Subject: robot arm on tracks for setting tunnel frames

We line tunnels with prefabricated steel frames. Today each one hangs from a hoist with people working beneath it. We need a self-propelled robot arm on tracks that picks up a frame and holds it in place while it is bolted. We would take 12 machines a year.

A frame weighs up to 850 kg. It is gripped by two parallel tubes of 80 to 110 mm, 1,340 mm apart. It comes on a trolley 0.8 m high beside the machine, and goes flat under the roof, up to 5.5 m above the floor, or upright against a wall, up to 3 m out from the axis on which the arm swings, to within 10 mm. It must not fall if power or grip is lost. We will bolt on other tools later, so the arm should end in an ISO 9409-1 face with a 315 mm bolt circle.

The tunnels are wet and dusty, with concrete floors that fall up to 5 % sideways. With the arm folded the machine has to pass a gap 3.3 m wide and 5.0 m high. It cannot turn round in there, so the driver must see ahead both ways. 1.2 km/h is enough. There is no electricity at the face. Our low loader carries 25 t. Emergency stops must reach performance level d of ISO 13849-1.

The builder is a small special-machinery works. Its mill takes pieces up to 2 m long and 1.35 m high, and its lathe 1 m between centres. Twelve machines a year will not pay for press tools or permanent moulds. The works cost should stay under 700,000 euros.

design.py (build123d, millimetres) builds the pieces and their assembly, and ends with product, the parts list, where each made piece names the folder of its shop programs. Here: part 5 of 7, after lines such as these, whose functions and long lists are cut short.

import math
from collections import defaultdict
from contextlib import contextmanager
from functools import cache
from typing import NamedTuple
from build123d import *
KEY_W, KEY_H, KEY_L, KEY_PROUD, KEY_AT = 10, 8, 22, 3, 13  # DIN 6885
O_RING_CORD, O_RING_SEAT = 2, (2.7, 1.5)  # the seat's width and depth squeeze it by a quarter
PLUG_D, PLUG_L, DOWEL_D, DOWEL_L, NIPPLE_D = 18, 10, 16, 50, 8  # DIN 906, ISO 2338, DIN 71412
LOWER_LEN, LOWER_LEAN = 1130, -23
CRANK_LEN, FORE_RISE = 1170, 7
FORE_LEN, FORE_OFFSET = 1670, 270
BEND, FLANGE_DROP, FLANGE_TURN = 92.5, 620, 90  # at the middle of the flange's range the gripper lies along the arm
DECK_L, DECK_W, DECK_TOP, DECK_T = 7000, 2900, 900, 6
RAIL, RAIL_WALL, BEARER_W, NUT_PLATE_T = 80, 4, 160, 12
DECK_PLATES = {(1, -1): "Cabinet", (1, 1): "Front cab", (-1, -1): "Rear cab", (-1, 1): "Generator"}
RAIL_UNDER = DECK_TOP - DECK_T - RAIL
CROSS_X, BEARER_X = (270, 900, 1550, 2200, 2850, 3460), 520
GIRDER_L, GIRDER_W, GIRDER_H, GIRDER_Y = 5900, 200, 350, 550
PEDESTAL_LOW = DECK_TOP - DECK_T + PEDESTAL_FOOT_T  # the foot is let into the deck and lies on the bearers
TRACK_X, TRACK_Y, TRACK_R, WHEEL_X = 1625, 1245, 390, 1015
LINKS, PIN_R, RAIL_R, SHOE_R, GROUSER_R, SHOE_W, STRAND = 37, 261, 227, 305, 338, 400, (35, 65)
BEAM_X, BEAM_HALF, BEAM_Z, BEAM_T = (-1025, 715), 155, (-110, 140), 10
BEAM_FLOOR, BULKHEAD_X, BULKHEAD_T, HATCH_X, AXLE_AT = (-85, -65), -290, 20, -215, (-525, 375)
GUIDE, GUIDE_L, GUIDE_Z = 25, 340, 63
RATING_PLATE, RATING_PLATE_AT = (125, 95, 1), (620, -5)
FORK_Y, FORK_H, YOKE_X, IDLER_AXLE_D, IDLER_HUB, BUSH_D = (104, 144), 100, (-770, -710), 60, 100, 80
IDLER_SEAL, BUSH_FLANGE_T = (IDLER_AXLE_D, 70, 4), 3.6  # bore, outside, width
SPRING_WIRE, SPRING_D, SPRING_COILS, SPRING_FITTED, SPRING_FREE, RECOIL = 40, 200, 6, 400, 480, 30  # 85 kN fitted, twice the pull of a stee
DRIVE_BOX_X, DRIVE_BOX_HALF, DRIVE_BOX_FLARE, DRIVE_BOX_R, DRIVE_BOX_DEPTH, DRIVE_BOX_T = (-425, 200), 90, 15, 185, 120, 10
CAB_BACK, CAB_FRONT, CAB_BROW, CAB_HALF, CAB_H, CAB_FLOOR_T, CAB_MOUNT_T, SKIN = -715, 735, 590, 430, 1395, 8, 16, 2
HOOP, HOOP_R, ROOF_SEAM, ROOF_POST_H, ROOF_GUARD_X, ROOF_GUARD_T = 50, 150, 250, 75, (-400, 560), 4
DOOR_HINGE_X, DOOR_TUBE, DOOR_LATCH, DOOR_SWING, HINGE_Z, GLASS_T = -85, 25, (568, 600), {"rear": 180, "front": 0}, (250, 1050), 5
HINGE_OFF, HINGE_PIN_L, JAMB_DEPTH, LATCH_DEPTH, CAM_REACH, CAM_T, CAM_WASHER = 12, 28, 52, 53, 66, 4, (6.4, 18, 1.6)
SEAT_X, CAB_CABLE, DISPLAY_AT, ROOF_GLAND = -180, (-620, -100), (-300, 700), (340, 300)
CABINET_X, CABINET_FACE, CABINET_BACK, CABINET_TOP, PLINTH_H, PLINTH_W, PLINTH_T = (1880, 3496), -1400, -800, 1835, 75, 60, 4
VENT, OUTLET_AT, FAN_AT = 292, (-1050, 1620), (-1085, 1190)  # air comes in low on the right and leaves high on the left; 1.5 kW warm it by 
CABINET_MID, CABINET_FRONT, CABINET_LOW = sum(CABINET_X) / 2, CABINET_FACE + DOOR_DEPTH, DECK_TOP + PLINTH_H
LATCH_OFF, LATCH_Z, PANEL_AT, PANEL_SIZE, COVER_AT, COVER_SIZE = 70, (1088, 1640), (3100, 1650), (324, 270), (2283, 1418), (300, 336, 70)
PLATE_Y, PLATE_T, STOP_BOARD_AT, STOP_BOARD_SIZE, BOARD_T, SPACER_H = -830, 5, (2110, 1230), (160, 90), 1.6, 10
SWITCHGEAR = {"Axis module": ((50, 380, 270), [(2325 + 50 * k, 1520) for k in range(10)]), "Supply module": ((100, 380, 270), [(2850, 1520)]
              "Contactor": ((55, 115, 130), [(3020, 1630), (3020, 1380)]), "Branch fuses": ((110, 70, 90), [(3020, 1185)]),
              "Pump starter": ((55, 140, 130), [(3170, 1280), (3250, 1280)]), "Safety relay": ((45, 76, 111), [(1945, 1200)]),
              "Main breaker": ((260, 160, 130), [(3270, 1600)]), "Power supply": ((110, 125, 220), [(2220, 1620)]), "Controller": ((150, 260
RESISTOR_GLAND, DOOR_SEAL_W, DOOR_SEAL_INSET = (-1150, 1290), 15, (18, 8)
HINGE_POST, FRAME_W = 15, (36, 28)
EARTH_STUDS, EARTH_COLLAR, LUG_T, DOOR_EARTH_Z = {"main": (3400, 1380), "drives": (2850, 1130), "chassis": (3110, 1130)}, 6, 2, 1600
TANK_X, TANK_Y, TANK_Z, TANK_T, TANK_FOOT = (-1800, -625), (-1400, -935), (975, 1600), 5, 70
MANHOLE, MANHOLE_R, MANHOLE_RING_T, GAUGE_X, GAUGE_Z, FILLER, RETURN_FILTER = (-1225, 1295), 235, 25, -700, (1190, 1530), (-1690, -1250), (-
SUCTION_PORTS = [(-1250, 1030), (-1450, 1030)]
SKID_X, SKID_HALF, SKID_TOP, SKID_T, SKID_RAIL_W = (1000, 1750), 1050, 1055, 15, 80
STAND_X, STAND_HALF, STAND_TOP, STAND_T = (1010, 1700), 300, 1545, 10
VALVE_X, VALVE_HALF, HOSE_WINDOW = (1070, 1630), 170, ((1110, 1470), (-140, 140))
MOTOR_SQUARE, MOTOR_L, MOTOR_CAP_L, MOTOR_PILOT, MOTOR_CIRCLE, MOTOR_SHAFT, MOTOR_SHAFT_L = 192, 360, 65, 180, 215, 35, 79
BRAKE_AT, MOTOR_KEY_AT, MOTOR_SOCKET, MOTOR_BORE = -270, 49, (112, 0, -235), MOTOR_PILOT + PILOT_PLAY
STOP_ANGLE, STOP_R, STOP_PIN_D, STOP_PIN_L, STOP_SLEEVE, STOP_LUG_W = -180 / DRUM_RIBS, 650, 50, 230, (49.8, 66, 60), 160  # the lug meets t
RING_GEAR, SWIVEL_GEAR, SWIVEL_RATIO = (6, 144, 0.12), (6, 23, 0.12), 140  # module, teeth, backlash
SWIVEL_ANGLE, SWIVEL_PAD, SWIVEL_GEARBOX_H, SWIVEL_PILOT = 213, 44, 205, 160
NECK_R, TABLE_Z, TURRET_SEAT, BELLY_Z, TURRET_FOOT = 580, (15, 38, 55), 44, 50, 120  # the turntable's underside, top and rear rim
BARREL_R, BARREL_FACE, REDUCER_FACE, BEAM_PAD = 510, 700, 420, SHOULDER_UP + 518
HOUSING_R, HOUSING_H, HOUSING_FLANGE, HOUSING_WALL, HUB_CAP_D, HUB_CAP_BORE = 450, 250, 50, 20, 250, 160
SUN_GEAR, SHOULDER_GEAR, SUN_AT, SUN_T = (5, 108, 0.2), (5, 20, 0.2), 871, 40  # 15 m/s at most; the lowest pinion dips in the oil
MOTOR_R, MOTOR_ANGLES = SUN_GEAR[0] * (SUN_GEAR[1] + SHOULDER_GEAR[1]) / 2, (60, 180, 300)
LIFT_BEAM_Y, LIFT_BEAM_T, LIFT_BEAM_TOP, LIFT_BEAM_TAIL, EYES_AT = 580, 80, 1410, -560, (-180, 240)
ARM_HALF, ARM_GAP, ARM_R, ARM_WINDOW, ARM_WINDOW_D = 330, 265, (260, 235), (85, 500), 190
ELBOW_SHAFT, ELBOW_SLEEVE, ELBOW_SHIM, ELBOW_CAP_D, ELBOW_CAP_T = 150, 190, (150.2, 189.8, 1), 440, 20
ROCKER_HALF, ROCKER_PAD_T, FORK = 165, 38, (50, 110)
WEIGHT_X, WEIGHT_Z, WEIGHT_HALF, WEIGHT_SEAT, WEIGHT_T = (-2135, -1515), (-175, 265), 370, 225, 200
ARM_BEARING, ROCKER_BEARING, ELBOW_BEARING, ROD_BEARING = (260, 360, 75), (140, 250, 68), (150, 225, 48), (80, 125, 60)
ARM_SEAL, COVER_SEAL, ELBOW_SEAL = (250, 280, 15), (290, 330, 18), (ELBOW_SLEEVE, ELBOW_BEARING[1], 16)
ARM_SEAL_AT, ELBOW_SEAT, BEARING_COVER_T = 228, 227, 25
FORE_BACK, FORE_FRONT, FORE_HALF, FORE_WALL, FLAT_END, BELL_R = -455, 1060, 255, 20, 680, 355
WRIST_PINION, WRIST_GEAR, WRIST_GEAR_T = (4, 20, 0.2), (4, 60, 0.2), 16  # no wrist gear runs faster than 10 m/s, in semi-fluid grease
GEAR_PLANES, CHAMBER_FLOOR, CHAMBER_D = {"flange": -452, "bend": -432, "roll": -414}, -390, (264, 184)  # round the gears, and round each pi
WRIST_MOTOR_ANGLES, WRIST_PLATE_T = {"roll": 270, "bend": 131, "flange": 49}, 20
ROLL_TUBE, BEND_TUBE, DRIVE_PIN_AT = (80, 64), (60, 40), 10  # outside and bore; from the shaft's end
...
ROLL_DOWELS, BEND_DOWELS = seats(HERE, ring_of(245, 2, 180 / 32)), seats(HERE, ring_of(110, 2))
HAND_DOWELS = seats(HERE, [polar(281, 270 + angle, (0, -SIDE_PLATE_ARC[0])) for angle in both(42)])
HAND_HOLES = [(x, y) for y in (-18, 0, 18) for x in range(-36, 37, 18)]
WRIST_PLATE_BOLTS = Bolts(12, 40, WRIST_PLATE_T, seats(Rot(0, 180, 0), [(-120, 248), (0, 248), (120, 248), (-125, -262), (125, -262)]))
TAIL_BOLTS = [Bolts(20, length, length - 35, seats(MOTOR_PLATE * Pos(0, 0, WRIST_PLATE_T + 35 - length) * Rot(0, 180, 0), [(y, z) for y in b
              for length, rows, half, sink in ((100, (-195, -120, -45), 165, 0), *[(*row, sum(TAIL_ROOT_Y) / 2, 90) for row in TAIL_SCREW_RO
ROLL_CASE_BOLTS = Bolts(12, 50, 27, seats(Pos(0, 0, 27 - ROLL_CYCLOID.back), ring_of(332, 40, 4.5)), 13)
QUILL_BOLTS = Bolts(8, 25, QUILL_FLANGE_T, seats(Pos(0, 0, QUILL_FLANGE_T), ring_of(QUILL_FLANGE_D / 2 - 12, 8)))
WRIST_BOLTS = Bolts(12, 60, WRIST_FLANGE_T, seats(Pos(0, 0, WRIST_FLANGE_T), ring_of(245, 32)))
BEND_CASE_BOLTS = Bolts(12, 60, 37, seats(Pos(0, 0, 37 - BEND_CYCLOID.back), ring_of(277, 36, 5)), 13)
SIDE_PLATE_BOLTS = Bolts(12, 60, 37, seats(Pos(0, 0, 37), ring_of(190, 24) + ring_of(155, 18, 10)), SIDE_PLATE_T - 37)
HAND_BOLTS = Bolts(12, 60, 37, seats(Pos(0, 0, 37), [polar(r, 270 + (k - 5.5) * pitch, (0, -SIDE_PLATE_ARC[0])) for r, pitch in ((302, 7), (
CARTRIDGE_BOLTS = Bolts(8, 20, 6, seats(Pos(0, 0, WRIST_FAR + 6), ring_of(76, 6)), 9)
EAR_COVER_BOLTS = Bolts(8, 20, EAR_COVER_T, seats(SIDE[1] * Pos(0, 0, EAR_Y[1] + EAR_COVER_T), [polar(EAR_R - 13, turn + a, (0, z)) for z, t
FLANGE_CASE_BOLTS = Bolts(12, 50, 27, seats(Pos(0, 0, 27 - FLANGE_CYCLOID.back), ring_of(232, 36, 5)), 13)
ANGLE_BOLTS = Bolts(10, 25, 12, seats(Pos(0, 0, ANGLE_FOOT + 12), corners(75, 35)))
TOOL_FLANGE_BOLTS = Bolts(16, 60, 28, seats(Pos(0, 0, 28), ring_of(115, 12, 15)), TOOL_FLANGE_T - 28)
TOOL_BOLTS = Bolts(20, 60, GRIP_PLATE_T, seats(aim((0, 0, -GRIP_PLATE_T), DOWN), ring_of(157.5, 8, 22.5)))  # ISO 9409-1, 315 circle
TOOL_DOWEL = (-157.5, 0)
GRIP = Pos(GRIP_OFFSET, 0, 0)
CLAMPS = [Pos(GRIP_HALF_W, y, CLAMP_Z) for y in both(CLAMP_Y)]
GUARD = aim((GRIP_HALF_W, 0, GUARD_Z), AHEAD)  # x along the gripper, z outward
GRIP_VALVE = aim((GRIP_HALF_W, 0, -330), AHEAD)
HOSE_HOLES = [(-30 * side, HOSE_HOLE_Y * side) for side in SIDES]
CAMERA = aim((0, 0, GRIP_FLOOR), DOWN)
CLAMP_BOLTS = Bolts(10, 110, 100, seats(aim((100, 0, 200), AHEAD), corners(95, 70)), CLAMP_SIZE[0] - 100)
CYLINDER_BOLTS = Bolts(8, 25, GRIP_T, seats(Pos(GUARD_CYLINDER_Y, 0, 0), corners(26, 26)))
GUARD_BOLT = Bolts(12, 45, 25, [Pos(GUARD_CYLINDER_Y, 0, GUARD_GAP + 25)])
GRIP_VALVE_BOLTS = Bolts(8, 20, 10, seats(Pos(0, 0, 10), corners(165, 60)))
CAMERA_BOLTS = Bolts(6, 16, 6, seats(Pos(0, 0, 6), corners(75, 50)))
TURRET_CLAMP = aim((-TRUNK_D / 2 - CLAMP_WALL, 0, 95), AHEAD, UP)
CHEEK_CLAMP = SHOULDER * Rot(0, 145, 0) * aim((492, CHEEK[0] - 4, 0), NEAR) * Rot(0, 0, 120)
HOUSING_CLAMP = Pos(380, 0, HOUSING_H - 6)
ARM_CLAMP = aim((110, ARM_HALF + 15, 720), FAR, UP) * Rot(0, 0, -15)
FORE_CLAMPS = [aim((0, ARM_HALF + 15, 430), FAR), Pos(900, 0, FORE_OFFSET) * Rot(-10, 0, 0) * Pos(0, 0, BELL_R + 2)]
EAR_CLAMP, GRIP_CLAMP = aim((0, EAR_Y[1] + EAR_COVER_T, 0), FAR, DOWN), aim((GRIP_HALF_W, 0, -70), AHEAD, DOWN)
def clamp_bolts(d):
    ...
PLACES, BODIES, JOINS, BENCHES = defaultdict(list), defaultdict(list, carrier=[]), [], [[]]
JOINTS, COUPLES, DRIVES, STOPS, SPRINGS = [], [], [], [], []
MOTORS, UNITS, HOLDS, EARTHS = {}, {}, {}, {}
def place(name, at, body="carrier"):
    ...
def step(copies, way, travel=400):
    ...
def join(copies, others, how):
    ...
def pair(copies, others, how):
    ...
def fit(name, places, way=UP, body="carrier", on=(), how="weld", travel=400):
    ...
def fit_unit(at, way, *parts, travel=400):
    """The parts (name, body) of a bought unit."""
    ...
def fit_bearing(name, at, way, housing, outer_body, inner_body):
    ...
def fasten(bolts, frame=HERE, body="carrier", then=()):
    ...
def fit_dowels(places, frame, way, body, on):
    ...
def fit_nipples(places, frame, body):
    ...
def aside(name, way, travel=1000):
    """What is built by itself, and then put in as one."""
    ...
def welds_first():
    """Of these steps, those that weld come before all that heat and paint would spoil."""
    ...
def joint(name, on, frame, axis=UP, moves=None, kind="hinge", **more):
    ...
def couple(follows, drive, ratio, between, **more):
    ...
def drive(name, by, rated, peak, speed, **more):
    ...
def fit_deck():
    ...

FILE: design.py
def fit_track(name, frame, out):
    up, down, inward, outward, idler_end = UP, DOWN, heading(frame, (0, -out, 0)), heading(frame, (0, out, 0)), heading(frame, BACK)
    hub, idler_axis = frame * aim((WHEEL_X, 0, 0), (0, out, 0)), frame * aim((-WHEEL_X, 0, 0), (0, out, 0))
    pads = [frame * aim((x, -out * BEAM_HALF, 0), (0, -out, 0)) for x in AXLE_AT]
    track, yoke, wheel = f"{name} track", f"{name} recoil", f"{name} idler"
    fit("Axle shim", pads, outward)
    with aside(f"{name} track unit", outward):
        beam = fit("Track beam", frame)
        inside, outside = BEAM_HALF - BEAM_T - GUIDE / 2, out * (BEAM_HALF + GUIDE / 2)
        bulkheads = fit("Beam bulkhead", [frame * Pos(x, 0, 0) for x in (BULKHEAD_X, WHEEL_X + DRIVE_BOX_X[0] - 10, BEAM_X[1] - 30)], down, on=beam)
        fit("Idler guide", [frame * Pos(BEAM_X[0] - 40, y, z) for y, z in corners(inside, GUIDE_Z)], idler_end, on=beam)
        fit("Idler guide", [frame * Pos(BEAM_X[0], outside, z + 25) for z in both(GUIDE_Z - 8)], outward, on=beam)
        fit("Beam floor", frame, down, on=beam + bulkheads)
        seatings = fit("Axle pad", pads, inward, on=beam)
        band = fit("Drive band", hub, inward, on=fit("Drive plate", hub, inward, on=beam))
        fit("Drive cheek", hub, inward, on=band)
        fit("Track roller", [frame * at for at in ROLLERS], down)
        fasten(ROLLER_BOLTS.at(*ROLLERS), frame)
        fit("Top roller", [frame * at for at in TOP_ROLLERS], up)
        fasten(TOP_ROLLER_BOLTS.at(*TOP_ROLLERS), frame)
        spring = fit("Recoil spring", frame * aim((BULKHEAD_X, 0, 0), BACK), idler_end, travel=800)
        cylinder = fit("Grease cylinder", frame * aim((0, 0, 0), AHEAD), idler_end, yoke, travel=900)
        with aside(f"{name} idler and yoke", idler_end):
            ends = [frame * aim((-WHEEL_X, 0, 0), (0, side, 0)) for side in SIDES]
            plate = fit("Yoke plate", frame, body=yoke)
            forks = fit("Yoke fork", ends, idler_end, yoke, on=plate)
            with aside(f"{name} idler wheel", idler_end):
                idler = fit("Idler", idler_axis, body=wheel)
                fit("Grease nipple", idler_axis * IDLER_NIPPLE, [heading(idler_axis, (12, 0, 0)), heading(idler_axis, (0, 0, 200))], wheel)
                for end in ends:
                    bush = fit("Idler bush", end * Pos(0, 0, IDLER_HUB), heading(end, UP), wheel, idler, "press")
                    fit("Idler seal", end * Pos(0, 0, IDLER_HUB + BUSH_FLANGE_T - IDLER_SEAL[2] - 1), heading(end, UP), wheel, bush, "press")
            fit("Idler axle", idler_axis, outward, yoke, forks, "press")
        # A jack presses the spring to its fitted length while the nut goes on through the hatch
        nut = fit("Recoil nut", frame * aim((BULKHEAD_X + BULKHEAD_T, 0, 0), AHEAD), [heading(frame, (58, 0, 0)), heading(frame, (0, 400 * out, 0))], yoke)
        for hatch in HATCHES:
            fit("Grease hatch", frame * hatch, heading(frame * hatch, UP))
            fasten(HATCH_BOLTS, frame * hatch)
        fit("Rating plate", frame * aim((RATING_PLATE_AT[0], out * BEAM_HALF, RATING_PLATE_AT[1]), (0, out, 0)), outward, on=beam, how="glue")
        motor = fit_unit(hub, outward, ("Travel motor", "carrier"), ("Travel hub", track), travel=700)
        fasten(TRAVEL_BOLTS, hub)
        sprocket = fit("Sprocket", hub, outward, track)
        fasten(SPROCKET_BOLTS, hub, track)
        chain = [place("Track chain", frame)]
        BENCHES[-1].append({"put": chain, "in_place": "wound"})
        for k in range(LINKS):
            at = frame * link_place(k)
            join(fit_unit(at, heading(at, UP), ("Pad clip", "carrier"), ("Track pad", "carrier"), travel=70)[:1], chain, "clamp")
    for row in range(3):
        fasten(AXLE_BOLTS._replace(seats=AXLE_BOLTS.seats[row::3]).at(*pads), then=[heading(frame, (0, -30 * out, 0)), (0, 0, -500)])
    for at, pad in zip(pads, seatings):
        fit_dowels(AXLE_DOWELS, at, [heading(at, (0, 0, DOWEL_L + 40)), (0, 0, -500)], "carrier", [pad])
    joint(track, "carrier", Pos(hub.position), FAR)
    joint(yoke, "carrier", frame * Pos(-WHEEL_X, 0, 0), AHEAD, kind="slide", range=[0, RECOIL])
    joint(wheel, yoke, Pos(idler_axis.position), FAR)
    STOPS.extend([{"joint": yoke, "at": 0, "between": nut + bulkheads[:1]}, {"joint": yoke, "at": RECOIL, "between": cylinder + bulkheads[:1]}])
    SPRINGS.append({"copy": spring[0], "from": ["carrier", spot(frame, BULKHEAD_X, 0, 0)], "to": [yoke, spot(frame, BULKHEAD_X - SPRING_FITTED, 0, 0)]})
    COUPLES.append({"follows": wheel, "drive": track, "between": idler + sprocket, "belt": chain[0]})
    drive(track, motor, 12000, 13100, 98)  # torque in the low range, at 230 and 250 bar; speed in the high range, on 33 l/min


def fit_panel_nut(at, body, t=SKIN, then=()):
    fit("Panel nut", at * aim((0, 0, -t), DOWN), [heading(at, (0, 0, -60)), *then], body)


def fit_strip(name, at, body, on):
    """A seal off the roll, led round the edge of the hung door."""
    BENCHES[-1].append({"put": [place(name, at, body)], "in_place": "threaded"})
    join(BENCHES[-1][-1]["put"], on, "glue")


def fit_latch(name, at, door, cam_turn, then=(), pieces=("Latch body", "Latch spindle", "Latch cam")):
    body, spindle, cam = pieces
    unit = step([place(body, at, door), place(spindle, at, name)], heading(at, UP), 80)
    fit_panel_nut(at, door, then=then)
    fit(cam, at * cam_turn, [heading(at, (0, 0, -20)), *then], name)
    fit("Cam washer", at * aim((0, 0, -LATCH_DEPTH - CAM_T), DOWN), [heading(at, (0, 0, -20)), *then], name)
    fasten(CAM_BOLT, at, name, then)
    joint(name, door, at, holds_by=unit)


def fit_cab(name, cab):
    out, inward, ahead, back, screen = *(heading(cab, way) for way in (FAR, NEAR, AHEAD, BACK)), cab * SCREEN
    door, swing, wall = f"{name} door", DOOR_SWING[name], Location(Plane.XZ)
    pivot = Pos(DOOR_HINGE_X, CAB_HALF + SKIN + HINGE_OFF, 0)
    leaf = cab * pivot * Rot(0, 0, swing) * pivot.inverse()
    fit("Cab mount", [at * Pos(0, 0, -CAB_BOLTS.grip) for at in CAB_BOLTS.at(cab).seats])
    with aside(f"{name} cab", UP, 1600):
        floor = fit("Cab floor", cab)
        hoops = fit("Cab hoop", [cab * Pos(0, y, 0) for y in both(CAB_HALF - HOOP / 2)], on=floor)
        foot = cab * Pos(DOOR_HINGE_X - HOOP / 2 - 4, CAB_HALF - HOOP / 2, CAB_FLOOR_T)
        post = fit("Door post", foot, out, on=floor + hoops[1:])
        for z in (750, 1200):
            fit_tie(f"{name} post {z}", foot * aim((0, -HOOP / 2, z), NEAR, UP), post)
        fit("Roof bow", [cab * aim((x, HOOP - CAB_HALF, CAB_H - HOOP / 2), FAR) for x in (ROOF_POSTS[0][0], ROOF_SEAM)], on=hoops)
        rear = fit("Cab back", cab, heading(cab, (-1, 0, 1)), on=hoops + floor)
        front = fit("Cab front", cab, heading(cab, (1, 0, 1)), on=hoops + floor)
        fit("Screen guard", screen, ahead, on=front)
        pillar = screen * Pos(CAB_HALF - HOOP / 2, 0, 0) * Rot(0, 0, 90)
        fit("Grab rail", pillar, ahead, on=front)
        arm = fit("Mirror arm", pillar, ahead, on=fit("Mirror foot", pillar, ahead, on=front))
        posts = fit("Roof post", seats(cab * Pos(0, 0, CAB_H + SKIN), ROOF_POSTS))
        pair(posts, rear * 2 + front * 2, "weld")
        blind = fit("Window side", cab, inward, on=hoops[:1])
        side = fit("Door side", cab, out, on=hoops[1:])
        by_door = lambda x: [heading(cab, way) for way in ((0, 0, 40), (x, 0, 0), (0, 1200, 0))]
        fit("Cable gland", cab * Pos(*ROOF_GLAND, CAB_H + SKIN), on=front, how="clamp")
        fit("Round grommet", cab * Pos(*CAB_CABLE, CAB_FLOOR_T), by_door(900), on=floor, how="glue")
        UNITS[f"{name} seat"] = fit("Seat", cab, by_door(440))[0]
        fasten(SEAT_BOLTS, cab, then=by_door(580))
        for glass, at, way, on in (("Windscreen", screen * Pos(0, 0, -GLASS_T), back, front), ("Kick mat", screen, back, front),
                                   ("Back glass", cab * aim((CAB_BACK - SKIN - GLASS_T, 0, 0), AHEAD), back, rear),
                                   ("Quarter glass", cab * Pos(0, CAB_HALF + SKIN + GLASS_T, 0) * wall, out, side)):
            fit(glass, at, way, on=on, how="glue", travel=60)
            if glass.endswith("glass"):
                fit(f"{glass} trim", at, way, on=on, how="glue", travel=60)
        holder = fit("Door holder", cab * aim((-600, CAB_HALF + SKIN, 590), FAR), out, on=side, how="glue")
        UNITS[f"{name} display"] = fit("Cab display", cab, out, travel=100)[0]
        fasten(DISPLAY_BOLTS, cab)
        knuckles = [pivot * aim((0, 0, z), FAR) for z in HINGE_Z]
        with aside(door, out):
            skin = fit("Door skin", leaf, body=door)
            frame = fit("Door frame", leaf * Pos(0, CAB_HALF - DOOR_TUBE / 2, 0), heading(leaf, NEAR), door, skin)
            for glass in ("Upper door glass", "Lower door glass"):
                fit(glass, leaf * Pos(0, CAB_HALF, 0) * wall, heading(leaf, NEAR), door, skin, "glue")
            liner = fit("Door liner", leaf, heading(leaf, NEAR), door, frame, "glue")
            for trim in ("Door sash", "Door pull"):
                fit(trim, leaf, heading(leaf, NEAR), door, liner, "glue")
            # The hinges are welded on before paint and glass, and the open door is then dropped on its pins
            for at in knuckles:
                pair(step([place("Right hinge pin leaf", cab * at), place("Right hinge eye leaf", leaf * at, door)], heading(leaf, FAR), 60), side + skin, "weld")
        fit_strip("Cab door seal", leaf, door, skin)
        through_window = [] if swing else [heading(cab, (0, -40, 0)), heading(cab, (-400, 0, 300)), heading(cab, (0, -1000, 0))]
        fit_latch(f"{door} latch", leaf * aim((DOOR_LATCH[0], CAB_HALF + SKIN, DOOR_LATCH[1]), FAR, BACK), door, HALF_TURN, through_window,
                  ("Door lock", "Door handle", "Door cam"))
        fit("Roof guard", cab)
        fasten(ROOF_BOLTS, cab)
        UNITS[f"{name} beacon"] = fit("Beacon", cab * BEACON)[0]
        fit_panel_nut(cab * BEACON, "carrier", ROOF_GUARD_T, [heading(cab, (400, 0, 0))])
        (y0, z0), (y1, z1) = MIRROR_LINE[-2:]
        head = screen * aim((CAB_HALF - HOOP / 2, y1, z1), (0, y1 - y0, z1 - z0))
        fit("Mirror", head, heading(head, UP), on=arm, how="clamp", travel=60)
    for seat in CAB_BOLTS.seats:
        fasten(CAB_BOLTS._replace(seats=[seat]), cab, then=[heading(cab, way) for way in ((0, 0, 50), (100 - seat.position.X, 0, 0), (0, 0, 850), (0, -600 - seat.position.Y, 0), (0, 0, 600))])
    for piece in ("Side glass", "Side glass trim"):
        fit(piece, cab * Pos(0, -CAB_HALF - SKIN, 0) * wall, [heading(cab, (0, -60, 0)), (0, 0, 1200)], on=blind, how="glue")
    joint(door, "carrier", cab * pivot, range=[-swing, 180 - swing], after={f"{door} latch": 90})
    STOPS.extend([{"joint": door, "at": -swing, "between": skin + hoops[1:]}, {"joint": door, "at": 180 - swing, "between": skin + holder}])


def fit_earth(name, at, on, body="carrier"):
    """The wire leaves its lug along x."""
    stud = fit("Earth stud", at, heading(at, UP), body, on, travel=60)
    fit("Earth nut", at * Pos(0, 0, EARTH_COLLAR + LUG_T), heading(at, UP), body, travel=60)
    EARTHS[name] = {"on": stud[0], "by": "ring M8", "at": spot(at, 0, 0, EARTH_COLLAR), "out": heading(at, AHEAD), "row": heading(at, UP)}


def weld_cabinet():
    """The empty body; gives shell and frame."""
    rails = fit("Plinth rail", PLINTH_RAILS)
    for rail, at in zip(rails, PLINTH_RAILS):
        fit("Plinth spacer", [seat * Pos(0, 0, PLINTH_T - PLINTH_BOLTS.grip) for seat in PLINTH_BOLTS.at(at).seats], [heading(at, (0, 45, 0)), (0, 0, 400)], on=[rail])
    for side, x in zip(SIDES, CABINET_X):
        fit("Plinth end", Pos(x - 3 * side, 0, 0), (side, 0, 0), on=rails, travel=60)
    floor = fit("Cabinet floor", HERE, on=rails)
    shell = fit("Cabinet shell", HERE, on=floor)
    plate = fit("Mounting plate", HERE, NEAR, on=shell, travel=700)
    for x in (2300, 2750):
        fit_tie(f"low {x}", MOUNTING * Pos(x, 1200), plate)
    with welds_first():
        for name, at in EARTH_STUDS.items():
            fit_earth(name, MOUNTING * Pos(*at) * Rot(0, 0, -90 if name == "chassis" else 90), plate)
        for side, x in zip(SIDES, CABINET_X):
            fit_tie(f"wall {side}", aim((x - side * SKIN, CABINET_FRONT + 90, 1300), (-side, 0, 0), UP), shell)
            fit_earth(f"wall {side}", aim((x - side * SKIN, CABINET_FRONT + 90, DOOR_EARTH_Z), (-side, 0, 0), DOWN), shell)
            fit("Hinge post", Pos(x - side * (SKIN + HINGE_POST / 2), CABINET_FRONT + SKIN + HINGE_POST / 2), NEAR, on=shell)
    mullion = fit("Mullion", Pos(CABINET_MID, (CABINET_FRONT + SKIN + CABINET_FACE + JAMB_DEPTH) / 2, 0), on=floor)
    frame = fit("Cabinet frame", HERE, NEAR, on=shell + floor + mullion)
    with aside("cabinet roof", UP):
        roof = fit("Cabinet roof", HERE, on=shell + frame)
        for x in (2200, 2340, 2970, 3050):
            fit_tie(f"roof {x}", aim((x, PLATE_Y - 120, CABINET_TOP - SKIN), DOWN), roof)
    return shell, frame


def fit_cabinet():
    with aside("cabinet body", UP):
        shell, frame = weld_cabinet()
    by_door = [(0, 0, 60), (0, -900, 0)]
    past_mullion = lambda at: [(160, 0, 0)] * (abs(at.position.X - CABINET_MID) < 70)
    fasten(PLINTH_BOLTS.at(*PLINTH_RAILS), then=[(0, -20, 0), *by_door])
    for name, entries in ENTRIES.items():
        plate = fit(f"{name} entry plate", CABINET_FLOOR, by_door)
        fasten(entry_bolts(name), CABINET_FLOOR, then=by_door)
        HOLDS.update({entry: {"by": plate[0], "at": spot(CABINET_FLOOR, *at, ENTRY_T / 2), "along": DOWN} for entry, (at, _) in entries.items()})
    for name, (_, points) in SWITCHGEAR.items():
        for at in seats(MOUNTING, points):
            fit(name, at, [(0, -60, 0), *past_mullion(at), by_door[1]])
            fasten(ear_bolts(name), at, then=[(0, -350, 0), *past_mullion(at), by_door[1]])
    fit("Board spacer", [at * Pos(0, 0, -BOARD_BOLTS.grip) for at in BOARD_BOLTS.at(STOP_BOARD).seats], NEAR, travel=700)
    fit("Stop board", STOP_BOARD, NEAR, travel=700)
    fasten(BOARD_BOLTS, STOP_BOARD, then=by_door[1:])
    for name, side, x, at in zip(("Outlet filter", "Filter fan"), SIDES, CABINET_X, (OUTLET_AT, FAN_AT)):
        fit(name, aim((x, *at), (side, 0, 0)), (side, 0, 0), on=shell, how="clamp")
    gland = fit("Cable gland", aim((CABINET_X[0], *RESISTOR_GLAND), BACK), BACK, on=shell, how="clamp", travel=60)
    HOLDS["gland"] = {"by": gland[0], "at": (CABINET_X[0] - 8, *RESISTOR_GLAND), "along": BACK}
    for name, side, x in zip(("Switch door", "Screen door"), SIDES, CABINET_X):
        door, pivot, hand = name.lower(), Pos(x + side * HINGE_OFF, CABINET_FRONT, 0), "Left" if side < 0 else "Right"
        with aside(door, [(FRAME_W[0] * side, 0, 0), (0, -400, 0)]):
            leaf = fit(name, HERE, body=door)
            fit("Hinge post", Pos(x - side * (SKIN + HINGE_POST / 2), CABINET_FACE + SKIN + HINGE_POST / 2), FAR, door, leaf)
            fit_tie(door, aim((x - side * 100, CABINET_FACE + SKIN, 1330), FAR, UP), leaf, door)
            fit_earth(f"door {side}", aim((x - side * 70, CABINET_FACE + SKIN, DOOR_EARTH_Z), FAR, DOWN), leaf, door)
            if side < 0:
                box = CABINET_DOOR * Pos(*COVER_AT)
                join(step([place("Pendant box", box, door), place("Pendant window", box * Pos(0, 0, COVER_SIZE[2] - 2 - GLASS_T), door)], NEAR)[:1], leaf, "weld")
                for device, at in PILOTS:
                    UNITS[at] = fit(device, CABINET_DOOR * Pos(*at), NEAR, door)[0]
                    fit_panel_nut(CABINET_DOOR * Pos(*at), door)
            else:
                fit("Touch panel", CABINET_DOOR * Pos(*PANEL_AT), NEAR, door, leaf, "clamp")
                fit("Corner guard", CABINET_DOOR * Pos(x, CABINET_TOP), NEAR, door, leaf, "glue")
            for k, z in enumerate(LATCH_Z, 1):
                fit_latch(f"{door} latch {k}", CABINET_DOOR * Pos(CABINET_MID + side * LATCH_OFF, z), door, Rot(0, 0, 90 + 90 * side))
        # The hinges are welded on before paint and seal, and the open door is then dropped on its pins
        for z in (CABINET_LOW + 130, CABINET_TOP - 130):
            hinge = fit_unit(pivot * aim((0, 0, z), (side, 0, 0), NEAR), (side, 0, 0), (f"{hand} hinge pin leaf", "carrier"), (f"{hand} hinge eye leaf", door), travel=60)
            pair(hinge, shell + leaf, "weld")
        fit_strip("Door seal", CABINET_DOOR * Pos((x + CABINET_MID) / 2 + side, (CABINET_LOW + CABINET_TOP) / 2), door, leaf)
        joint(door, "carrier", pivot, (0, 0, side), range=[0, 180], after={f"{door} latch {k}": 90 for k in (1, 2)})
        STOPS.append({"joint": door, "at": 0, "between": leaf + frame})

def fit_power():
    fit_unit(HERE, UP, ("Generator", "carrier"), ("Generator panel", "carrier"))
    fasten(GENERATOR_BOLTS, DECK)
    with aside("oil tank", UP):
        trough = fit("Tank trough", HERE)
        fit("Manhole ring", MANHOLE_AT, FAR, on=trough)
        hood = fit("Tank hood", HERE, on=trough, travel=700)
        for at in TANK_ENDS:
            fit("Tank end", at, heading(at, BACK), on=trough + hood)
        fit("Suction valve", [aim((x, TANK_Y[1], z), FAR, BACK) for x, z in SUCTION_PORTS], FAR, on=hood)
        fit("Filler cap", Pos(*FILLER, TANK_Z[1]), on=hood)
        fit("Return filter", Pos(*RETURN_FILTER, TANK_Z[1]), on=hood)
        fit("Level gauge", aim((GAUGE_X, TANK_Y[0], 0), NEAR), NEAR, on=trough)
        fit("Manhole gasket", MANHOLE_AT, NEAR)
        fit("Manhole cover", MANHOLE_AT, NEAR)
        fasten(MANHOLE_BOLTS, MANHOLE_AT)
    fasten(TANK_BOLTS.at(*TANK_ENDS))
    with aside("pump skid", UP):
        rails = fit("Skid rail", SKID_RAILS)
        plate = fit("Skid plate", HERE, on=rails)
        fit("Valve stand", HERE, on=plate)
        fit_grommet("Hose", HOSE_WINDOW, SKID_TOP, plate, [(0, 0, 60), (0, -1400, 0)])
        for at in PUMPS:
            fit("Pump set", at, heading(at, NEAR))
            fasten(PUMP_BOLTS, at)
        fit("Valve bank", Pos(0, 0, STAND_TOP))
        fasten(VALVE_BOLTS)
    fasten(SKID_BOLTS.at(*SKID_RAILS))
    fit("Oil cooler", DECK)
    fasten(COOLER_BOLTS, DECK)
    fit("Braking resistor", HERE)
    fasten(RESISTOR_BOLTS, DECK)


def fit_key(axis, d, z, body, shaft, name="Key"):
    fit(name, axis * Pos(d / 2, 0, z), heading(axis, AHEAD), body, shaft, "press", KEY_H)


def fit_gear(name, at, way, body, shaft, bonded=True):
    """Shrunk on its key; with retaining compound, unless it has to come off again."""
    gear = fit(name, at, way, body, shaft, "press")
    if bonded:
        join(gear, shaft, "glue")
    return gear


def fit_o_ring(name, seat, body, way=None):
    fit(name, seat * Pos(0, 0, O_RING_SEAT[1] / 2), way or heading(seat, DOWN), body)


def fit_motor(name, at, rotor_at, body, pinion=None, seat=0, way=None, then=()):
    """A servo motor with its pinion shrunk on; gives stator, rotor and pinion."""
    if pinion:
        fit_o_ring("Motor O-ring", at, body, way)
    with aside(f"{name} motor", way or heading(at, DOWN), 500):
        copies = step([place(part, frame, owner) for part, frame, owner in
                       (("Servo stator", at, body), ("Servo rotor", rotor_at, f"{name} rotor"), ("Servo brake", at, body), ("Servo encoder", at, body))], UP)[:2]
        fit_key(rotor_at, MOTOR_SHAFT, MOTOR_KEY_AT, f"{name} rotor", copies[1:], "Motor key")
        if pinion:
            copies += fit_gear(pinion, rotor_at * Pos(0, 0, seat), heading(at, UP), f"{name} rotor", copies[1:])
    fasten(MOTOR_BOLTS, at, body, then)
    joint(f"{name} rotor", body, at)
    MOTORS[name] = copies[0], at
    return copies


def fit_swivel():
    with aside("base", UP):
        fit_dowels(DRUM_DOWELS, DRUM, UP, "carrier", fit("Base cone", CONE))
        drum = fit("Swivel drum", DRUM)
        fasten(DRUM_BOLTS, DRUM)
        fit("Torque arm", DRUM * TORQUE_ARM, DOWN, travel=800)
        fasten(TORQUE_ARM_BOLTS, DRUM * TORQUE_ARM, then=[(0, 0, -800)])
        pin = fit("Stop pin", DRUM * STOP_PIN)
        fasten(STOP_PIN_BOLT, DRUM * STOP_PIN, then=[(300, 0, 0)])
        fit("Stop sleeve", DRUM * STOP_PIN * Pos(0, 0, STOP_PIN_L - STOP_SLEEVE[2] - 5), on=pin, how="glue")
    fasten(FOOT_BOLTS, CONE)
    fit_dowels(RING_DOWELS, TURRET, UP, "carrier", drum)
    ring = fit_unit(TURRET, UP, ("Slewing outer ring", "carrier"), ("Slewing inner ring", "turret"))
    fasten(RING_BOLTS, TURRET)
    fit_nipples(RING_NIPPLES.seats, TURRET, "carrier")
    fit_dowels(TABLE_DOWELS, TURRET, UP, "turret", ring[1:])
    with aside("turntable and union", UP):
        table = fit("Turntable", TURRET, UP, "turret")
        fit_unit(TURRET, DOWN, ("Union shaft", "turret"), ("Union housing", "carrier"))
        fasten(UNION_BOLTS, TURRET, "turret")
    fit_nipples([PINION_NIPPLE], TURRET, "turret")
    fit("Service plug", seats(TURRET * Pos(0, 0, TABLE_Z[1]), SERVICE_HOLES), UP, "turret", table, "press")
    fit_dowels(TURRET_DOWELS, TURRET, UP, "turret", table)
    fit("Turret", TURRET, UP, "turret")
    fasten(TURRET_BOLTS, TURRET, "turret")
    for k, side in enumerate(SIDES):
        fasten(CHEEK_BOLTS._replace(seats=CHEEK_BOLTS.seats[k::2]), TURRET, "turret", [(0, 0, 60), (0, -280 * side, 0), (0, 0, 1400)])  # past the rear buffers' lugs
    fit("Arm buffer", [TURRET * at for at in BUFFERS], UP, "turret")
    fit("Arm buffer", [TURRET * at for at in REAR_BUFFERS], heading(REAR_BUFFERS[0], UP), "turret")
    fit_clamp("turret", "Trunk", TURRET * TURRET_CLAMP, "turret")
    fit_clamp("cheek", "Dress", TURRET * CHEEK_CLAMP, "turret")
    at = TURRET * SWIVEL_DRIVE
    turning = Pos(at.position) * Rot(0, 0, meshing(SWIVEL_ANGLE, RING_GEAR[1], SWIVEL_GEAR[1]))
    gearbox = step([place("Swivel gearbox input", at, "swivel rotor"), place("Swivel gearbox output", turning, "swivel pinion"), place("Swivel gearbox", at, "turret")], UP)
    fasten(GEARBOX_BOLTS, at, "turret")
    joint("swivel", "carrier", TURRET, moves="turret", range=[-165, 165])
    joint("swivel pinion", "turret", at)
    couple("swivel pinion", "swivel", RING_GEAR[1] / SWIVEL_GEAR[1], gearbox[1:2] + ring[:1])
    couple("swivel rotor", "swivel pinion", -SWIVEL_RATIO, gearbox[:2], unit=True)


def fit_shoulder_drive(name, side, link, body):
    """Three motors on a sun gear, the intermediate reducer and the cycloidal reducer."""
    frame, turning, out, inward = TURRET * GEAR_SIDE[side], link * SIDE[side], (0, side, 0), (0, -side, 0)
    fast, sun, housing = f"{name} input", f"{name} sun", TURRET * GEAR_SIDE[side] * Pos(0, 0, BARREL_FACE)
    reducer = step([place("Shoulder reducer input", frame * REDUCER, fast), place("Shoulder reducer carrier", turning * REDUCER, body),
                    place("Shoulder reducer case", frame * REDUCER, "turret")], out)
    fasten(REDUCER_BOLTS, frame * REDUCER, "turret")
    fasten(SHAFT_BOLTS, turning * REDUCER, body)
    fit("Reducer cover", frame * REDUCER, out, "turret")
    fasten(REDUCER_COVER_BOLTS, frame * REDUCER, "turret")
    middle = fit_unit(frame * Pos(0, 0, REDUCER_BACK), out, ("Intermediate input", sun), ("Intermediate output", fast), ("Intermediate reducer", "turret"))
    fasten(INTERMEDIATE_BOLTS, frame * Pos(0, 0, REDUCER_BACK), "turret")
    gear = fit_gear("Sun gear", frame * Pos(0, 0, SUN_AT), out, sun, middle[:1])
    fit_dowels(seats(HERE, HOUSING_DOWELS), housing, out, "turret", ["Turret-1"])
    fit("Gear housing", housing, out, "turret")
    level, filler = sorted((housing * at for at in HOUSING_PLUGS), key=lambda at: at.position.Z)
    for at in (level, *[housing * drain for drain in HOUSING_DRAINS]):
        fit("Screw plug", at, heading(at, UP), "turret", travel=60)
    fit("Breather", filler, out, "turret")
    fit_o_ring("Cap O-ring", housing * HUB_CAP_SEAT, "turret")
    fasten(HOUSING_BOLTS, housing, "turret")
    fit("Hub cap", housing * Pos(0, 0, HOUSING_H), out, "turret")
    fasten(HUB_CAP_BOLTS, housing * Pos(0, 0, HOUSING_H), "turret")
    fit_clamp(name, "Branch", housing * HOUSING_CLAMP, "turret")
    for k, (angle, at) in enumerate(zip(MOTOR_ANGLES, SHOULDER_MOTORS), 1):
        rotor = aim(at.position, DOWN, polar(1, meshing(angle, SUN_GEAR[1], SHOULDER_GEAR[1])))
        motor = fit_motor(f"{name} {k}", housing * at, housing * rotor, "turret", "Shoulder pinion", MOTOR_SHAFT_L - SUN_T)
        couple(f"{name} {k} rotor", sun, SUN_GEAR[1] / SHOULDER_GEAR[1], motor[2:] + gear)
    joint(fast, "turret", frame * Pos(0, 0, REDUCER_BACK))
    joint(sun, "turret", frame * Pos(0, 0, SUN_AT))
    couple(fast, name, side * SHOULDER_CYCLOID.ratio, reducer[:2], unit=True)
    couple(sun, fast, 3, middle[:2], unit=True)
    drive(name, motor[:2], 72000, 130000, 14)


def fit_rod_pin(at, body, bearing):
    fit("Rod pin", at * SIDE[-1], NEAR, body, bearing, "press")
    fit("Pin sleeve", at * SIDE[1], FAR, body)
    fasten(PIN_BOLT, at * SIDE[-1], body)


def fit_arm():
    fit_swivel()
    with aside("lower arm and rocker", UP):
        arm = fit("Lower arm", LOWER, body="lower arm")
        face = LOWER * SIDE[1] * Pos(0, 0, ARM_HALF)
        fit("Arm seal", LOWER * SIDE[1] * Pos(0, 0, ARM_SEAL_AT), FAR, "lower arm", arm, "press")
        fit_bearing("Arm bearing", face * Pos(0, 0, -ARM_BEARING[2]), FAR, arm, "lower arm", "rocker")
        cover = fit("Bearing cover", face, FAR, "lower arm")
        fit("Cover seal", face * Pos(0, 0, BEARING_COVER_T - COVER_SEAL[2]), FAR, "lower arm", cover, "press")
        fasten(BEARING_COVER_BOLTS, face, "lower arm")
        fit_nipples([ARM_NIPPLE], LOWER, "lower arm")
        for side in SIDES:
            at = LOWER * Pos(ARM_WINDOW[0], 0, ARM_WINDOW[1]) * SIDE[side] * Pos(0, 0, ARM_HALF)
            fit("Arm cover", at, (0, side, 0), "lower arm")
            fasten(ARM_COVER_BOLTS, at, "lower arm")
        fit_clamp("arm", "Dress", LOWER * ARM_CLAMP, "lower arm")
        with aside("rocker", heading(ROCKER, BACK)):
            rocker = fit("Rocker", ROCKER, body="rocker")
            fit_bearing("Rocker bearing", ROCKER * SIDE[-1] * Pos(0, 0, ROCKER_HALF - ROCKER_BEARING[2]), NEAR, rocker, "rocker", "lower arm")
        fit("Lower arm shaft", LOWER * SIDE[-1], NEAR, "lower arm", arm, "press")
        fit("Rocker shaft", ROCKER * SIDE[1], FAR, "rocker", rocker, "press")
    fit_shoulder_drive("shoulder", -1, LOWER, "lower arm")
    fit_shoulder_drive("forearm lift", 1, ROCKER, "rocker")
    for y in both(LIFT_BEAM_Y):
        fit("Lifting beam", TURRET * Pos(0, y, 0), UP, "turret")
        fasten(LIFT_BOLTS, TURRET * Pos(0, y, 0), "turret")
        fit("Lifting eye", [TURRET * Pos(x, y, LIFT_BEAM_TOP) * Rot(0, 0, turn) for x, turn in zip(EYES_AT, (115, 0))], UP, "turret")
    fit("Main weight", ROCKER, heading(ROCKER, BACK), "rocker")
    fasten(WEIGHT_BOLTS, ROCKER, "rocker")
    with aside("rod", heading(ROD, UP)):
        rod = fit("Parallel rod", ROD, body="rod")
        fit_nipples(ROD_NIPPLES, ROD, "rod")
        eyes = [fit_bearing("Rod bearing", ROD * Pos(0, ROD_BEARING[2] / 2, z) * SIDE[-1], NEAR, rod, "rod", body) for z, body in ((0, "rocker"), (LOWER_LEN, "forearm"))]
    fit_rod_pin(ROCKER * Pos(-CRANK_LEN, 0, 0), "rocker", eyes[0])
    with aside("forearm and wrist", heading(LOWER, UP)):
        fit_forearm()
    fit("Elbow shaft", FORE * SIDE[-1], NEAR, "lower arm", travel=800)
    for side in SIDES:
        at = LOWER * Pos(0, 0, LOWER_LEN) * SIDE[side]
        fit("Elbow sleeve", at, (0, side, 0), "lower arm")
        fit("Elbow shim", at * Pos(0, 0, ARM_HALF - ELBOW_SHIM[2]), (0, side, 0), "lower arm")
        fit("Elbow cap", at * Pos(0, 0, ARM_HALF), (0, side, 0), "lower arm")
        fasten(ELBOW_CAP_BOLTS, at * Pos(0, 0, ARM_HALF), "lower arm")
    fit_rod_pin(FORE * Pos(-CRANK_LEN, 0, 0), "forearm", eyes[1])
    at = TURRET * SWIVEL_DRIVE * aim((0, 0, SWIVEL_GEARBOX_H), DOWN, NEAR)
    drive("swivel", fit_motor("swivel", at, at * Rot(0, 0, -90), "turret", then=[(0, 0, 450), (0, -1200, 0)]), 18000, 36000, 20)
    for side in SIDES:
        for k, (name, bolts) in enumerate((("Trim weight", TRIM_BOLTS), ("End weight", END_WEIGHT_BOLTS))):
            at = ROCKER * WEIGHT * SIDE[side] * Pos(0, 0, WEIGHT_HALF + k * WEIGHT_T)
            fit(name, at, (0, side, 0), "rocker")
            fasten(bolts, at, "rocker")
    # The controller keeps 40 to 155 degrees between lower arm and rocker, so the rocker has its whole range with the lower arm 40 degrees forward, and the lower arm with the rocker near level.
    # It also keeps the gripper clear of base, deck and cabs
    joint("shoulder", "turret", LOWER, FAR, "lower arm", range=[-40 - LOWER_LEAN, 70 - LOWER_LEAN], after={"forearm lift": FORE_RISE + 8})
    joint("forearm lift", "turret", ROCKER, FAR, "rocker", range=[FORE_RISE - 25, FORE_RISE + 90], after={"shoulder": 40 - LOWER_LEAN})
    joint("elbow", "lower arm", FORE, FAR, "forearm")
    joint("rod", "rocker", ROD, FAR)


def fit_forearm():
    axis, ahead, back = FORE * FORE_AXIS, heading(FORE, AHEAD), heading(FORE, BACK)
    forearm, gears = fit("Forearm", FORE, body="forearm"), {}
    for side in SIDES:
        fit_bearing("Elbow bearing", FORE * SIDE[side] * Pos(0, 0, ELBOW_SEAT - ELBOW_BEARING[2]), (0, side, 0), forearm, "forearm", "lower arm")
        fit("Elbow seal", FORE * SIDE[side] * Pos(0, 0, ELBOW_SEAT + 8), (0, side, 0), "forearm", forearm, "press")
    fit_nipples([ELBOW_NIPPLE], FORE, "forearm")
    fit("Screw plug", FORE * FOREARM_PLUG, NEAR, "forearm")
    fit("Breather", FORE * FOREARM_VENT, heading(FORE, UP), "forearm")
    fit("Shaft seal", axis * Pos(0, 0, CHAMBER_FLOOR + ROLL_BEARING[2] + 3), back, "forearm", forearm, "press")
    bevels, apex = {}, WRIST * aim((0, 0, 0), BACK)
    for name, d, end, gear in (("roll", ROLL_TUBE[0], FORE_FRONT, "Roll gear"), ("bend", BEND_TUBE[0], FORE_LEN - BEND_BEVEL[0], "Bend gear"),
                               ("flange", MOTOR_SHAFT, FORE_LEN - FLANGE_BEVEL[0], "Flange gear")):
        body, start, (key, inset) = f"{name} shaft", GEAR_PLANES[name], ("Key", KEY_AT) if name == "roll" else ("Drive pin", DRIVE_PIN_AT)
        with aside(body, back, 2300):
            shaft = rear = fit(body.capitalize(), axis, body=body)
            if name == "roll":
                rear = fit("Roll journal", axis, back, body, shaft, "press")
                join(rear, shaft, "glue")
                join(fit_bearing("Roll bearing", axis * Pos(0, 0, CHAMBER_FLOOR), back, forearm, "forearm", body), rear, "press")
            fit_key(axis, JOURNAL_D if name == "roll" else d, start + inset, body, rear, key)
            if name == "roll":
                fit("Roll spacer", axis * Pos(0, 0, start + WRIST_GEAR_T), back, body)
            gears[name] = fit_gear(gear, axis * Pos(0, 0, start), back, body, rear, bonded=False)
            if name == "roll":
                fit("Outer needle bearing", axis * Pos(0, 0, start + REAR_SEAT_L - NEEDLE_W), back, body, rear, "press")
            elif name == "bend":
                front = axis * Pos(0, 0, end - FRONT_SEAT_L)
                fit("Inner needle bearing", axis * Pos(0, 0, start + REAR_SEAT_L - NEEDLE_W), back, body, shaft, "press")
                fit("Inner needle bearing", front, ahead, body, shaft, "press")
                fit("Needle spacer", front * Pos(0, 0, NEEDLE_W), ahead, body)
                fit("Inner needle bearing", front * Pos(0, 0, NEEDLE_W + NEEDLE_SPACER[2]), ahead, body, shaft, "press")
                fit("Thrust washer", axis * Pos(0, 0, start + WRIST_GEAR_T), ahead, body, travel=2300)
            else:
                fit("Thrust bearing", axis * Pos(0, 0, start + WRIST_GEAR_T), ahead, body, travel=2300)
        if name == "bend":
            fit_bearing("Bend bearing", WRIST * ROLL_OUT * Pos(0, 0, -QUILL_RECESS - BEND_BEARING[2]), ahead, roll[1:2], "wrist", body)
            fit("Bend spacer", WRIST * ROLL_OUT * Pos(0, 0, -QUILL_RECESS), ahead, body)
            quill = fit("Bevel quill", WRIST * ROLL_OUT, ahead, "wrist")
            fasten(QUILL_BOLTS, WRIST * ROLL_OUT, "wrist")
            fit_bearing("Bend bearing", WRIST * ROLL_OUT * Pos(0, 0, QUILL_L - BEND_BEARING[2]), ahead, quill, "wrist", body)  # both slide off with the roll reducer
            fit("Bend shim", apex * Pos(0, 0, BEND_BEVEL[2]), ahead, body)
        elif name == "flange":
            fit("Thrust bearing", apex * Pos(0, 0, FLANGE_BEVEL[2]), ahead, body)
        fit_key(axis, d, end - inset, body, shaft, key)
        if name != "roll":
            bevels[name] = fit_gear("Bend bevel pinion" if name == "bend" else "Flange bevel gear", apex, ahead, body, shaft, bonded=False)
        joint(body, "forearm", axis * Pos(0, 0, start))
        if name == "roll":
            roll = fit_unit(WRIST * ROLL_OUT, ahead, ("Roll reducer input", body), ("Roll reducer carrier", "wrist"), ("Roll reducer case", "forearm"))
            fasten(ROLL_CASE_BOLTS, WRIST * ROLL_OUT, "forearm")
    fit_dowels(MOTOR_PLATE_DOWELS, FORE, back, "forearm", forearm)
    fit("Motor plate", FORE * MOTOR_PLATE, back, "forearm")
    fasten(WRIST_PLATE_BOLTS, FORE * MOTOR_PLATE, "forearm")
    fit("Screw plug", FORE * MOTOR_PLATE * CHAMBER_PLUG, back, "forearm")
    fit("Forearm tail", FORE, back, "forearm", travel=600)
    for bolts in TAIL_BOLTS:
        fasten(bolts, FORE, "forearm")
    motors = {}
    for name, at in WRIST_MOTORS.items():
        clear = heading(FORE, (0, 0, math.copysign(600, at.position.Y)))  # past the tail, which stays on when a motor is changed
        rotor = Pos(at.position) * Rot(0, 0, meshing(WRIST_MOTOR_ANGLES[name], WRIST_GEAR[1], WRIST_PINION[1]))
        motors[name] = fit_motor(name, FORE * MOTOR_PLATE * at, FORE * MOTOR_PLATE * rotor, "forearm", "Wrist pinion", GEAR_PLANES[name] - FORE_BACK + WRIST_PLATE_T,
                                 [heading(FORE, (-MOTOR_SHAFT_L - (4 if name == "roll" else 16), 0, 0)), clear], [heading(FORE, (15 - MOTOR_L, 0, 0)), clear])
        couple(f"{name} rotor", f"{name} shaft", -WRIST_GEAR[1] / WRIST_PINION[1], motors[name][2:] + gears[name])
    for name, size, at in zip(("elbow", "bell"), ("Dress", "Branch"), FORE_CLAMPS):
        fit_clamp(name, size, FORE * at, "forearm")
    fit_dowels(ROLL_DOWELS, WRIST * ROLL_OUT, ahead, "wrist", roll[1:2])
    fit_wrist(bevels)
    joint("wrist roll", "forearm", WRIST * ROLL_OUT, moves="wrist", range=[-180, 180])
    couple("roll shaft", "wrist roll", ROLL_CYCLOID.ratio, roll[:2], unit=True)
    # Each inner shaft also turns once with every wrist axis before its own, which the controller makes up for
    # 37 Nm at 2000 rpm through 780, 780 and 300:1; on the flange the reducer sets the limit
    drive("wrist roll", motors["roll"][:2], 23000, 46000, 15)
    drive("bend", motors["bend"][:2], 23000, 46000, 15)
    drive("flange", motors["flange"][:2], 4500, 11000, 40)


def fit_wrist(bevels):
    far, near, down = WRIST * SIDE[1], WRIST * BEND_OUT, heading(HAND, DOWN)
    fit("Wrist body", WRIST, heading(WRIST, AHEAD), "wrist", travel=600)
    for side, half in zip((1, -1), (WRIST_BOLTS.seats[:16], WRIST_BOLTS.seats[16:])):
        fasten(WRIST_BOLTS._replace(seats=half), WRIST * ROLL_OUT, "wrist", [heading(WRIST, (0, 0, 400 * side))])
    with aside("bend reducer", NEAR):
        bend = step([place("Bend reducer input", near, "bend input"), place("Bend reducer carrier", HAND * BEND_OUT, "hand"), place("Bend reducer case", near, "wrist")], UP)
        wheel = fit_gear("Bend bevel wheel", WRIST * SIDE[-1], FAR, "bend input", bend[:1])
    fasten(BEND_CASE_BOLTS, near, "wrist")
    keys = (FLANGE_BEVEL[0] + KEY_AT, EAR_GEAR_Y + WRIST_GEAR_T - KEY_AT)
    with aside("bearing cartridge", FAR):
        cartridge = fit("Bearing cartridge", far, body="wrist")
        nose = fit_bearing("Cross bearing", far * Pos(0, 0, CARTRIDGE_NOSE), NEAR, cartridge, "wrist", "cross shaft")
        shaft = fit("Cross shaft", far, FAR, "cross shaft", nose, "press")
        join(fit_bearing("Cross bearing", far * Pos(0, 0, CARTRIDGE_END - CROSS_BEARING[2]), FAR, cartridge, "wrist", "cross shaft"), shaft, "press")
        fit("Bevel shim", far * Pos(0, 0, FLANGE_BEVEL[2]), NEAR, "cross shaft")
        for z in keys:
            fit_key(far, MOTOR_SHAFT, z, "cross shaft", shaft)
        fit("Ear spacer", far * Pos(0, 0, CARTRIDGE_END), FAR, "cross shaft")
        mitre = fit_gear("Flange bevel gear", far, NEAR, "cross shaft", shaft)
    fasten(CARTRIDGE_BOLTS, far, "wrist")
    for at in WRIST_PLUGS:
        fit("Screw plug", WRIST * at, heading(WRIST * at, UP), "wrist")
    with aside("hand", FAR):
        hand = fit("Hand", HAND, body="hand")
        fit("Blanking plug", seats(HAND * Pos(0, 0, HAND_TOP), HAND_HOLES), heading(HAND, UP), "hand", hand, "press")
    join(fit_bearing("Hand bearing", far * Pos(0, 0, CARTRIDGE_END - HAND_BEARING[2]), FAR, hand, "hand", "wrist"), cartridge, "press")
    fit_dowels(BEND_DOWELS, HAND * BEND_OUT, NEAR, "hand", bend[1:2])
    fit_dowels(HAND_DOWELS, HAND * BEND_OUT, NEAR, "hand", hand)
    fit("Wrist side plate", HAND * BEND_OUT, NEAR, "hand")
    fit("Screw plug", HAND * BEND_OUT * SIDE_PLATE_PLUG, NEAR, "hand")
    fasten(SIDE_PLATE_BOLTS, HAND * BEND_OUT, "hand")
    fasten(HAND_BOLTS, HAND * BEND_OUT, "hand")
    low, out = HAND * Pos(0, 0, -EAR_DROP), HAND * FLANGE_OUT
    turning = low * Rot(0, meshing(BEND, EAR_GEAR[1], EAR_GEAR[1]) + 90 - BEND, 0)
    with aside("flange reducer", down):
        flange = fit_unit(out, UP, ("Flange reducer input", "flange input"), ("Flange reducer carrier", "gripper"), ("Flange reducer case", "hand"))
        angle = step([place("Angle gearbox input", turning, "ear shaft"), place("Angle gearbox output", low, "flange input"), place("Angle gearbox", low, "hand")], heading(HAND, UP))
        fasten(ANGLE_BOLTS, low, "hand")
    fasten(FLANGE_CASE_BOLTS, out, "hand")
    upper = fit_gear("Ear gear", far * Pos(0, 0, EAR_GEAR_Y), FAR, "cross shaft", shaft)
    with aside("ear shaft", FAR):
        shaft = fit("Cross shaft", turning * SIDE[1], body="ear shaft")
        join(fit_bearing("Cross bearing", turning * SIDE[1] * Pos(0, 0, CARTRIDGE_END - CROSS_BEARING[2]), FAR, hand, "hand", "ear shaft"), shaft, "press")
        for z in keys:
            fit_key(turning * SIDE[1], MOTOR_SHAFT, z, "ear shaft", shaft)
        fit("Ear spacer", turning * SIDE[1] * Pos(0, 0, CARTRIDGE_END), FAR, "ear shaft")
        lower = fit_gear("Ear gear", turning * SIDE[1] * Pos(0, 0, EAR_GEAR_Y), FAR, "ear shaft", shaft)
    fit("Ear cover", HAND, FAR, "hand")
    fasten(EAR_COVER_BOLTS, HAND, "hand")
    fit("Screw plug", [HAND * at for at in EAR_PLUGS], FAR, "hand")
    fit_clamp("ear", "Branch", HAND * EAR_CLAMP, "hand")
    tool = fit("Tool flange", out, down, "gripper")
    fasten(TOOL_FLANGE_BOLTS, out, "gripper")
    fit("Dowel", TOOL * Pos(*TOOL_DOWEL, -20), down, "gripper", tool, "press")
    joint("bend", "wrist", WRIST, FAR, "hand", range=[-115 - BEND, 115 - BEND])
    joint("flange", "hand", out, moves="gripper", range=[-180 - FLANGE_TURN, 180 - FLANGE_TURN])
    # The cross shaft runs in the wrist's cartridge, on the hand's axis; its turn is counted from the hand
    for name, on, at in (("bend input", "wrist", near), ("cross shaft", "hand", far), ("ear shaft", "hand", low * SIDE[1]), ("flange input", "hand", out)):
        joint(name, on, at)
    couple("bend input", "bend", -BEND_CYCLOID.ratio, bend[:2], unit=True)
    couple("bend shaft", "bend input", 1, bevels["bend"] + wheel, unit=True)
    couple("flange input", "flange", FLANGE_CYCLOID.ratio, flange[:2], unit=True)
    couple("ear shaft", "flange input", -1, angle[:2], unit=True)
    couple("cross shaft", "ear shaft", -1, upper + lower)
    couple("flange shaft", "cross shaft", 1, bevels["flange"] + mitre, unit=True)

def fit_gripper():
    grip, down = TOOL * GRIP, heading(TOOL, DOWN)
    halves, below = [grip, grip * HALF_TURN], [heading(TOOL, (0, 0, GRIP_KEEL))]
    with aside("gripper", down, 200):
        floor, sides = fit("Gripper floor", grip, body="gripper"), []
        for half in halves:
            sides += fit("Gripper side", half, heading(half, AHEAD), "gripper", floor)
        fit("Guard guide", [half * GUARD * Pos(y, 0, 0) for half in halves for y in GUARD_RODS], down, "gripper", sides)
        plate = fit("Gripper plate", TOOL, heading(TOOL, UP), "gripper", sides)
        for half in halves:
            fit("Gripper hood", half, heading(half, FAR), "gripper", sides, travel=700)
        fit("Gripper gusset", [TOOL * Pos(0, y, 0) for y in both(210)], heading(TOOL, BACK), "gripper", plate + sides[1:])
        fit("Locating post", grip * Pos(50, 260, GRIP_FLOOR), down, "gripper", floor)
        fit_clamp("gripper", "Branch", grip * GRIP_CLAMP, "gripper", sides[:1])
        fit("Round grommet", [grip * aim((*at, GRIP_FLOOR), DOWN) for at in HOSE_HOLES], down, "gripper", floor, "glue")
        fit("Gripper spigot", TOOL, heading(TOOL, UP), "gripper", plate, "press")
    fasten(TOOL_BOLTS, TOOL, "gripper", below)
    fit("Camera", grip * CAMERA, down, "gripper")
    fasten(CAMERA_BOLTS, grip * CAMERA, "gripper", below)
    fit("Gripper valve", grip * GRIP_VALVE, heading(grip, AHEAD), "gripper")
    fasten(GRIP_VALVE_BOLTS, grip * GRIP_VALVE, "gripper")
    for k, half in enumerate(halves, 1):
        guard, out = f"guard {k}", heading(half, AHEAD)
        at = half * GUARD * Pos(GUARD_CYLINDER_Y, 0, 0)
        cylinder = [place("Guard cylinder", at, "gripper"), place("Guard piston", at, guard)]
        BENCHES[-1].append({"put": cylinder, "path": [heading(half, (-30, 0, 0)), heading(half, (0, 0, -300))]})
        fasten(CYLINDER_BOLTS, half * GUARD, "gripper")
        with aside(guard, [heading(half, (260, 0, 0)), *below]):
            bar = fit("Guard bar", half * GUARD, body=guard)
            fit("Guard rod", [half * GUARD * Pos(y, 0, 0) for y in GUARD_RODS], out, guard, bar)
        fasten(GUARD_BOLT, half * GUARD, guard, below)
        joint(guard, "gripper", at, kind="slide", range=[0, GUARD_STROKE])
        STOPS.extend({"joint": guard, "at": end, "between": cylinder} for end in (0, GUARD_STROKE))
        drive(guard, cylinder, 3800, 6200, 100)  # at 50 bar: drawing in, pushing out
        for clamp in CLAMPS:
            unit = [place("Clamp body", half * clamp, "gripper")]
            for turn in (HERE, HALF_TURN):
                jaw, pivot = f"jaw {len(PLACES['Clamp arm']) + 1}", half * clamp * Pos(CLAMP_SIZE[0] / 2, 0, 0) * turn * Pos(0, *JAW_PIVOT)
                unit.append(place("Clamp arm", pivot, jaw))
                joint(jaw, "gripper", pivot, BACK, range=[-13, 12])
                drive(jaw, [unit[0], unit[-1]], 1500, 2000, 30)
            step(unit, out)
            fasten(CLAMP_BOLTS, half * clamp, "gripper")


def fit_clamp(name, size, at, body="carrier", welded_to=(), then=()):
    d, way = CLAMP_BORES[size], [heading(at, (0, 0, 30)), *then]
    if welded_to:
        at = at * Pos(0, 0, CLAMP_PLATE_T)
        fit("Clamp plate", at, way, body, welded_to)
    clamp = fit(f"{size} clamp", at, way, body)
    fasten(clamp_bolts(d), at, body, then)
    HOLDS[name] = {"by": clamp[0], "at": spot(at, 0, 0, d / 2 + CLAMP_WALL), "along": heading(at, AHEAD)}


def fit_tie(name, at, on, body="carrier", then=()):
    bridge = fit("Tie bridge", at, [heading(at, (0, 0, 20)), *then], body, on)
    HOLDS[name] = {"tie": bridge[0], "at": spot(at, 0, 0, 15), "along": heading(at, AHEAD)}


def fit_grommet(name, window, z, on, way=UP):
    fit(f"{name} grommet", Pos(*[sum(span) / 2 for span in window], z), way, on=on, how="glue", travel=1000)


def fit_deck_holds():
    for name, (xs, ys) in DECK_WINDOWS:
        fit_grommet(name, (xs, ys), DECK_TOP, [f"{DECK_PLATES[math.copysign(1, sum(xs)), math.copysign(1, sum(ys))]} deck plate-1"])
    fit_grommet("Pedestal", PEDESTAL_WINDOW, PEDESTAL_LOW, ["Pedestal foot-1"])
    beam = lambda x: [f"Cross beam-{2 * CROSS_X.index(abs(x)) + 1 + (x > 0)}"]
    fit_earth("deck", aim((CROSS_X[4] + RAIL / 2, PLATE_Y - 100, RAIL_UNDER + RAIL / 2), AHEAD, NEAR), beam(CROSS_X[4]))
    under = lambda x, y: aim((x, y, RAIL_UNDER), DOWN)
    for name, size, y, stations in (("trunk", "Trunk", 0, TRUNK_AT), ("mains", "Dress", 170, MAINS_AT), ("oil", "Branch", -120, TRUNK_AT[2:])):
        for x in stations:
            fit_clamp(f"{name} {x}", size, under(x, y), welded_to=beam(x))
    for name, y, stations in (("cab", -250, CAB_LEAD_AT), ("valve", -150, (1550,)), *[(f"pump {side}", y, (2850, 2200)) for side, (_, y) in zip(SIDES, PUMP_DROPS)]):
        for x in stations:
            fit_tie(f"{name} {x}", under(x, y), beam(x))
    for side, x in ((-1, -1975), (-1, 1990), (-1, 2050), (-1, 2110), (1, 2110)):
        fit_tie(f"girder {side} {x}", aim((x, side * GIRDER_Y, RAIL_UNDER), UP, FAR), [f"Girder-{1 + (side > 0)}"],
                then=[(0, -400 * side, 0), (math.copysign(350, -x), 0, 0), (0, 0, -600)])
    axles = {round(at.position.X): f"Cross axle-{k}" for k, at in enumerate(PLACES["Cross axle"], 1)}
    for name, (frame, _) in TRACKS.items():
        sx, sy = (math.copysign(1, value) for value in tuple(frame.position)[:2])
        for x in HOSES_AT[sx]:
            at = Pos(x, 330 * sy, RAIL_UNDER - GIRDER_H) if x in axles else aim((x, sy * (GIRDER_Y - GIRDER_W / 2), 560), (0, -sy, 0))
            fit_clamp(f"{name} {x}", "Dress", at, welded_to=[axles.get(x, f"Girder-{1 + (sy > 0)}")], then=[(-300 * sx, 0, 0)] * (x in axles) + [(0, 0, -350)])
    for x, plate in zip(both(OIL_CLAMP_X), ("Rear cab deck plate-1", "Cabinet deck plate-1")):
        fit_clamp(f"return {x}", "Trunk", DECK * Pos(x, -890), welded_to=[plate])
        fit_clamp(f"suction 1 {x}", "Trunk", DECK * Pos(x, -780), welded_to=[plate])
        fit_clamp(f"suction 2 {x}", "Trunk", Pos(x, -665, PEDESTAL_LOW), welded_to=["Pedestal foot-1"], then=[(0, 0, 100), (0, -200, 0), (0, 0, 600)])


def fit_machine():
    fit_deck()
    with welds_first():
        fit_deck_holds()
    for name, (frame, out) in TRACKS.items():
        fit_track(name, frame, out)
    fit_power()
    fit_cabinet()
    for name, cab in CABS.items():
        fit_cab(name, cab)
    fit_arm()
    fit_gripper()
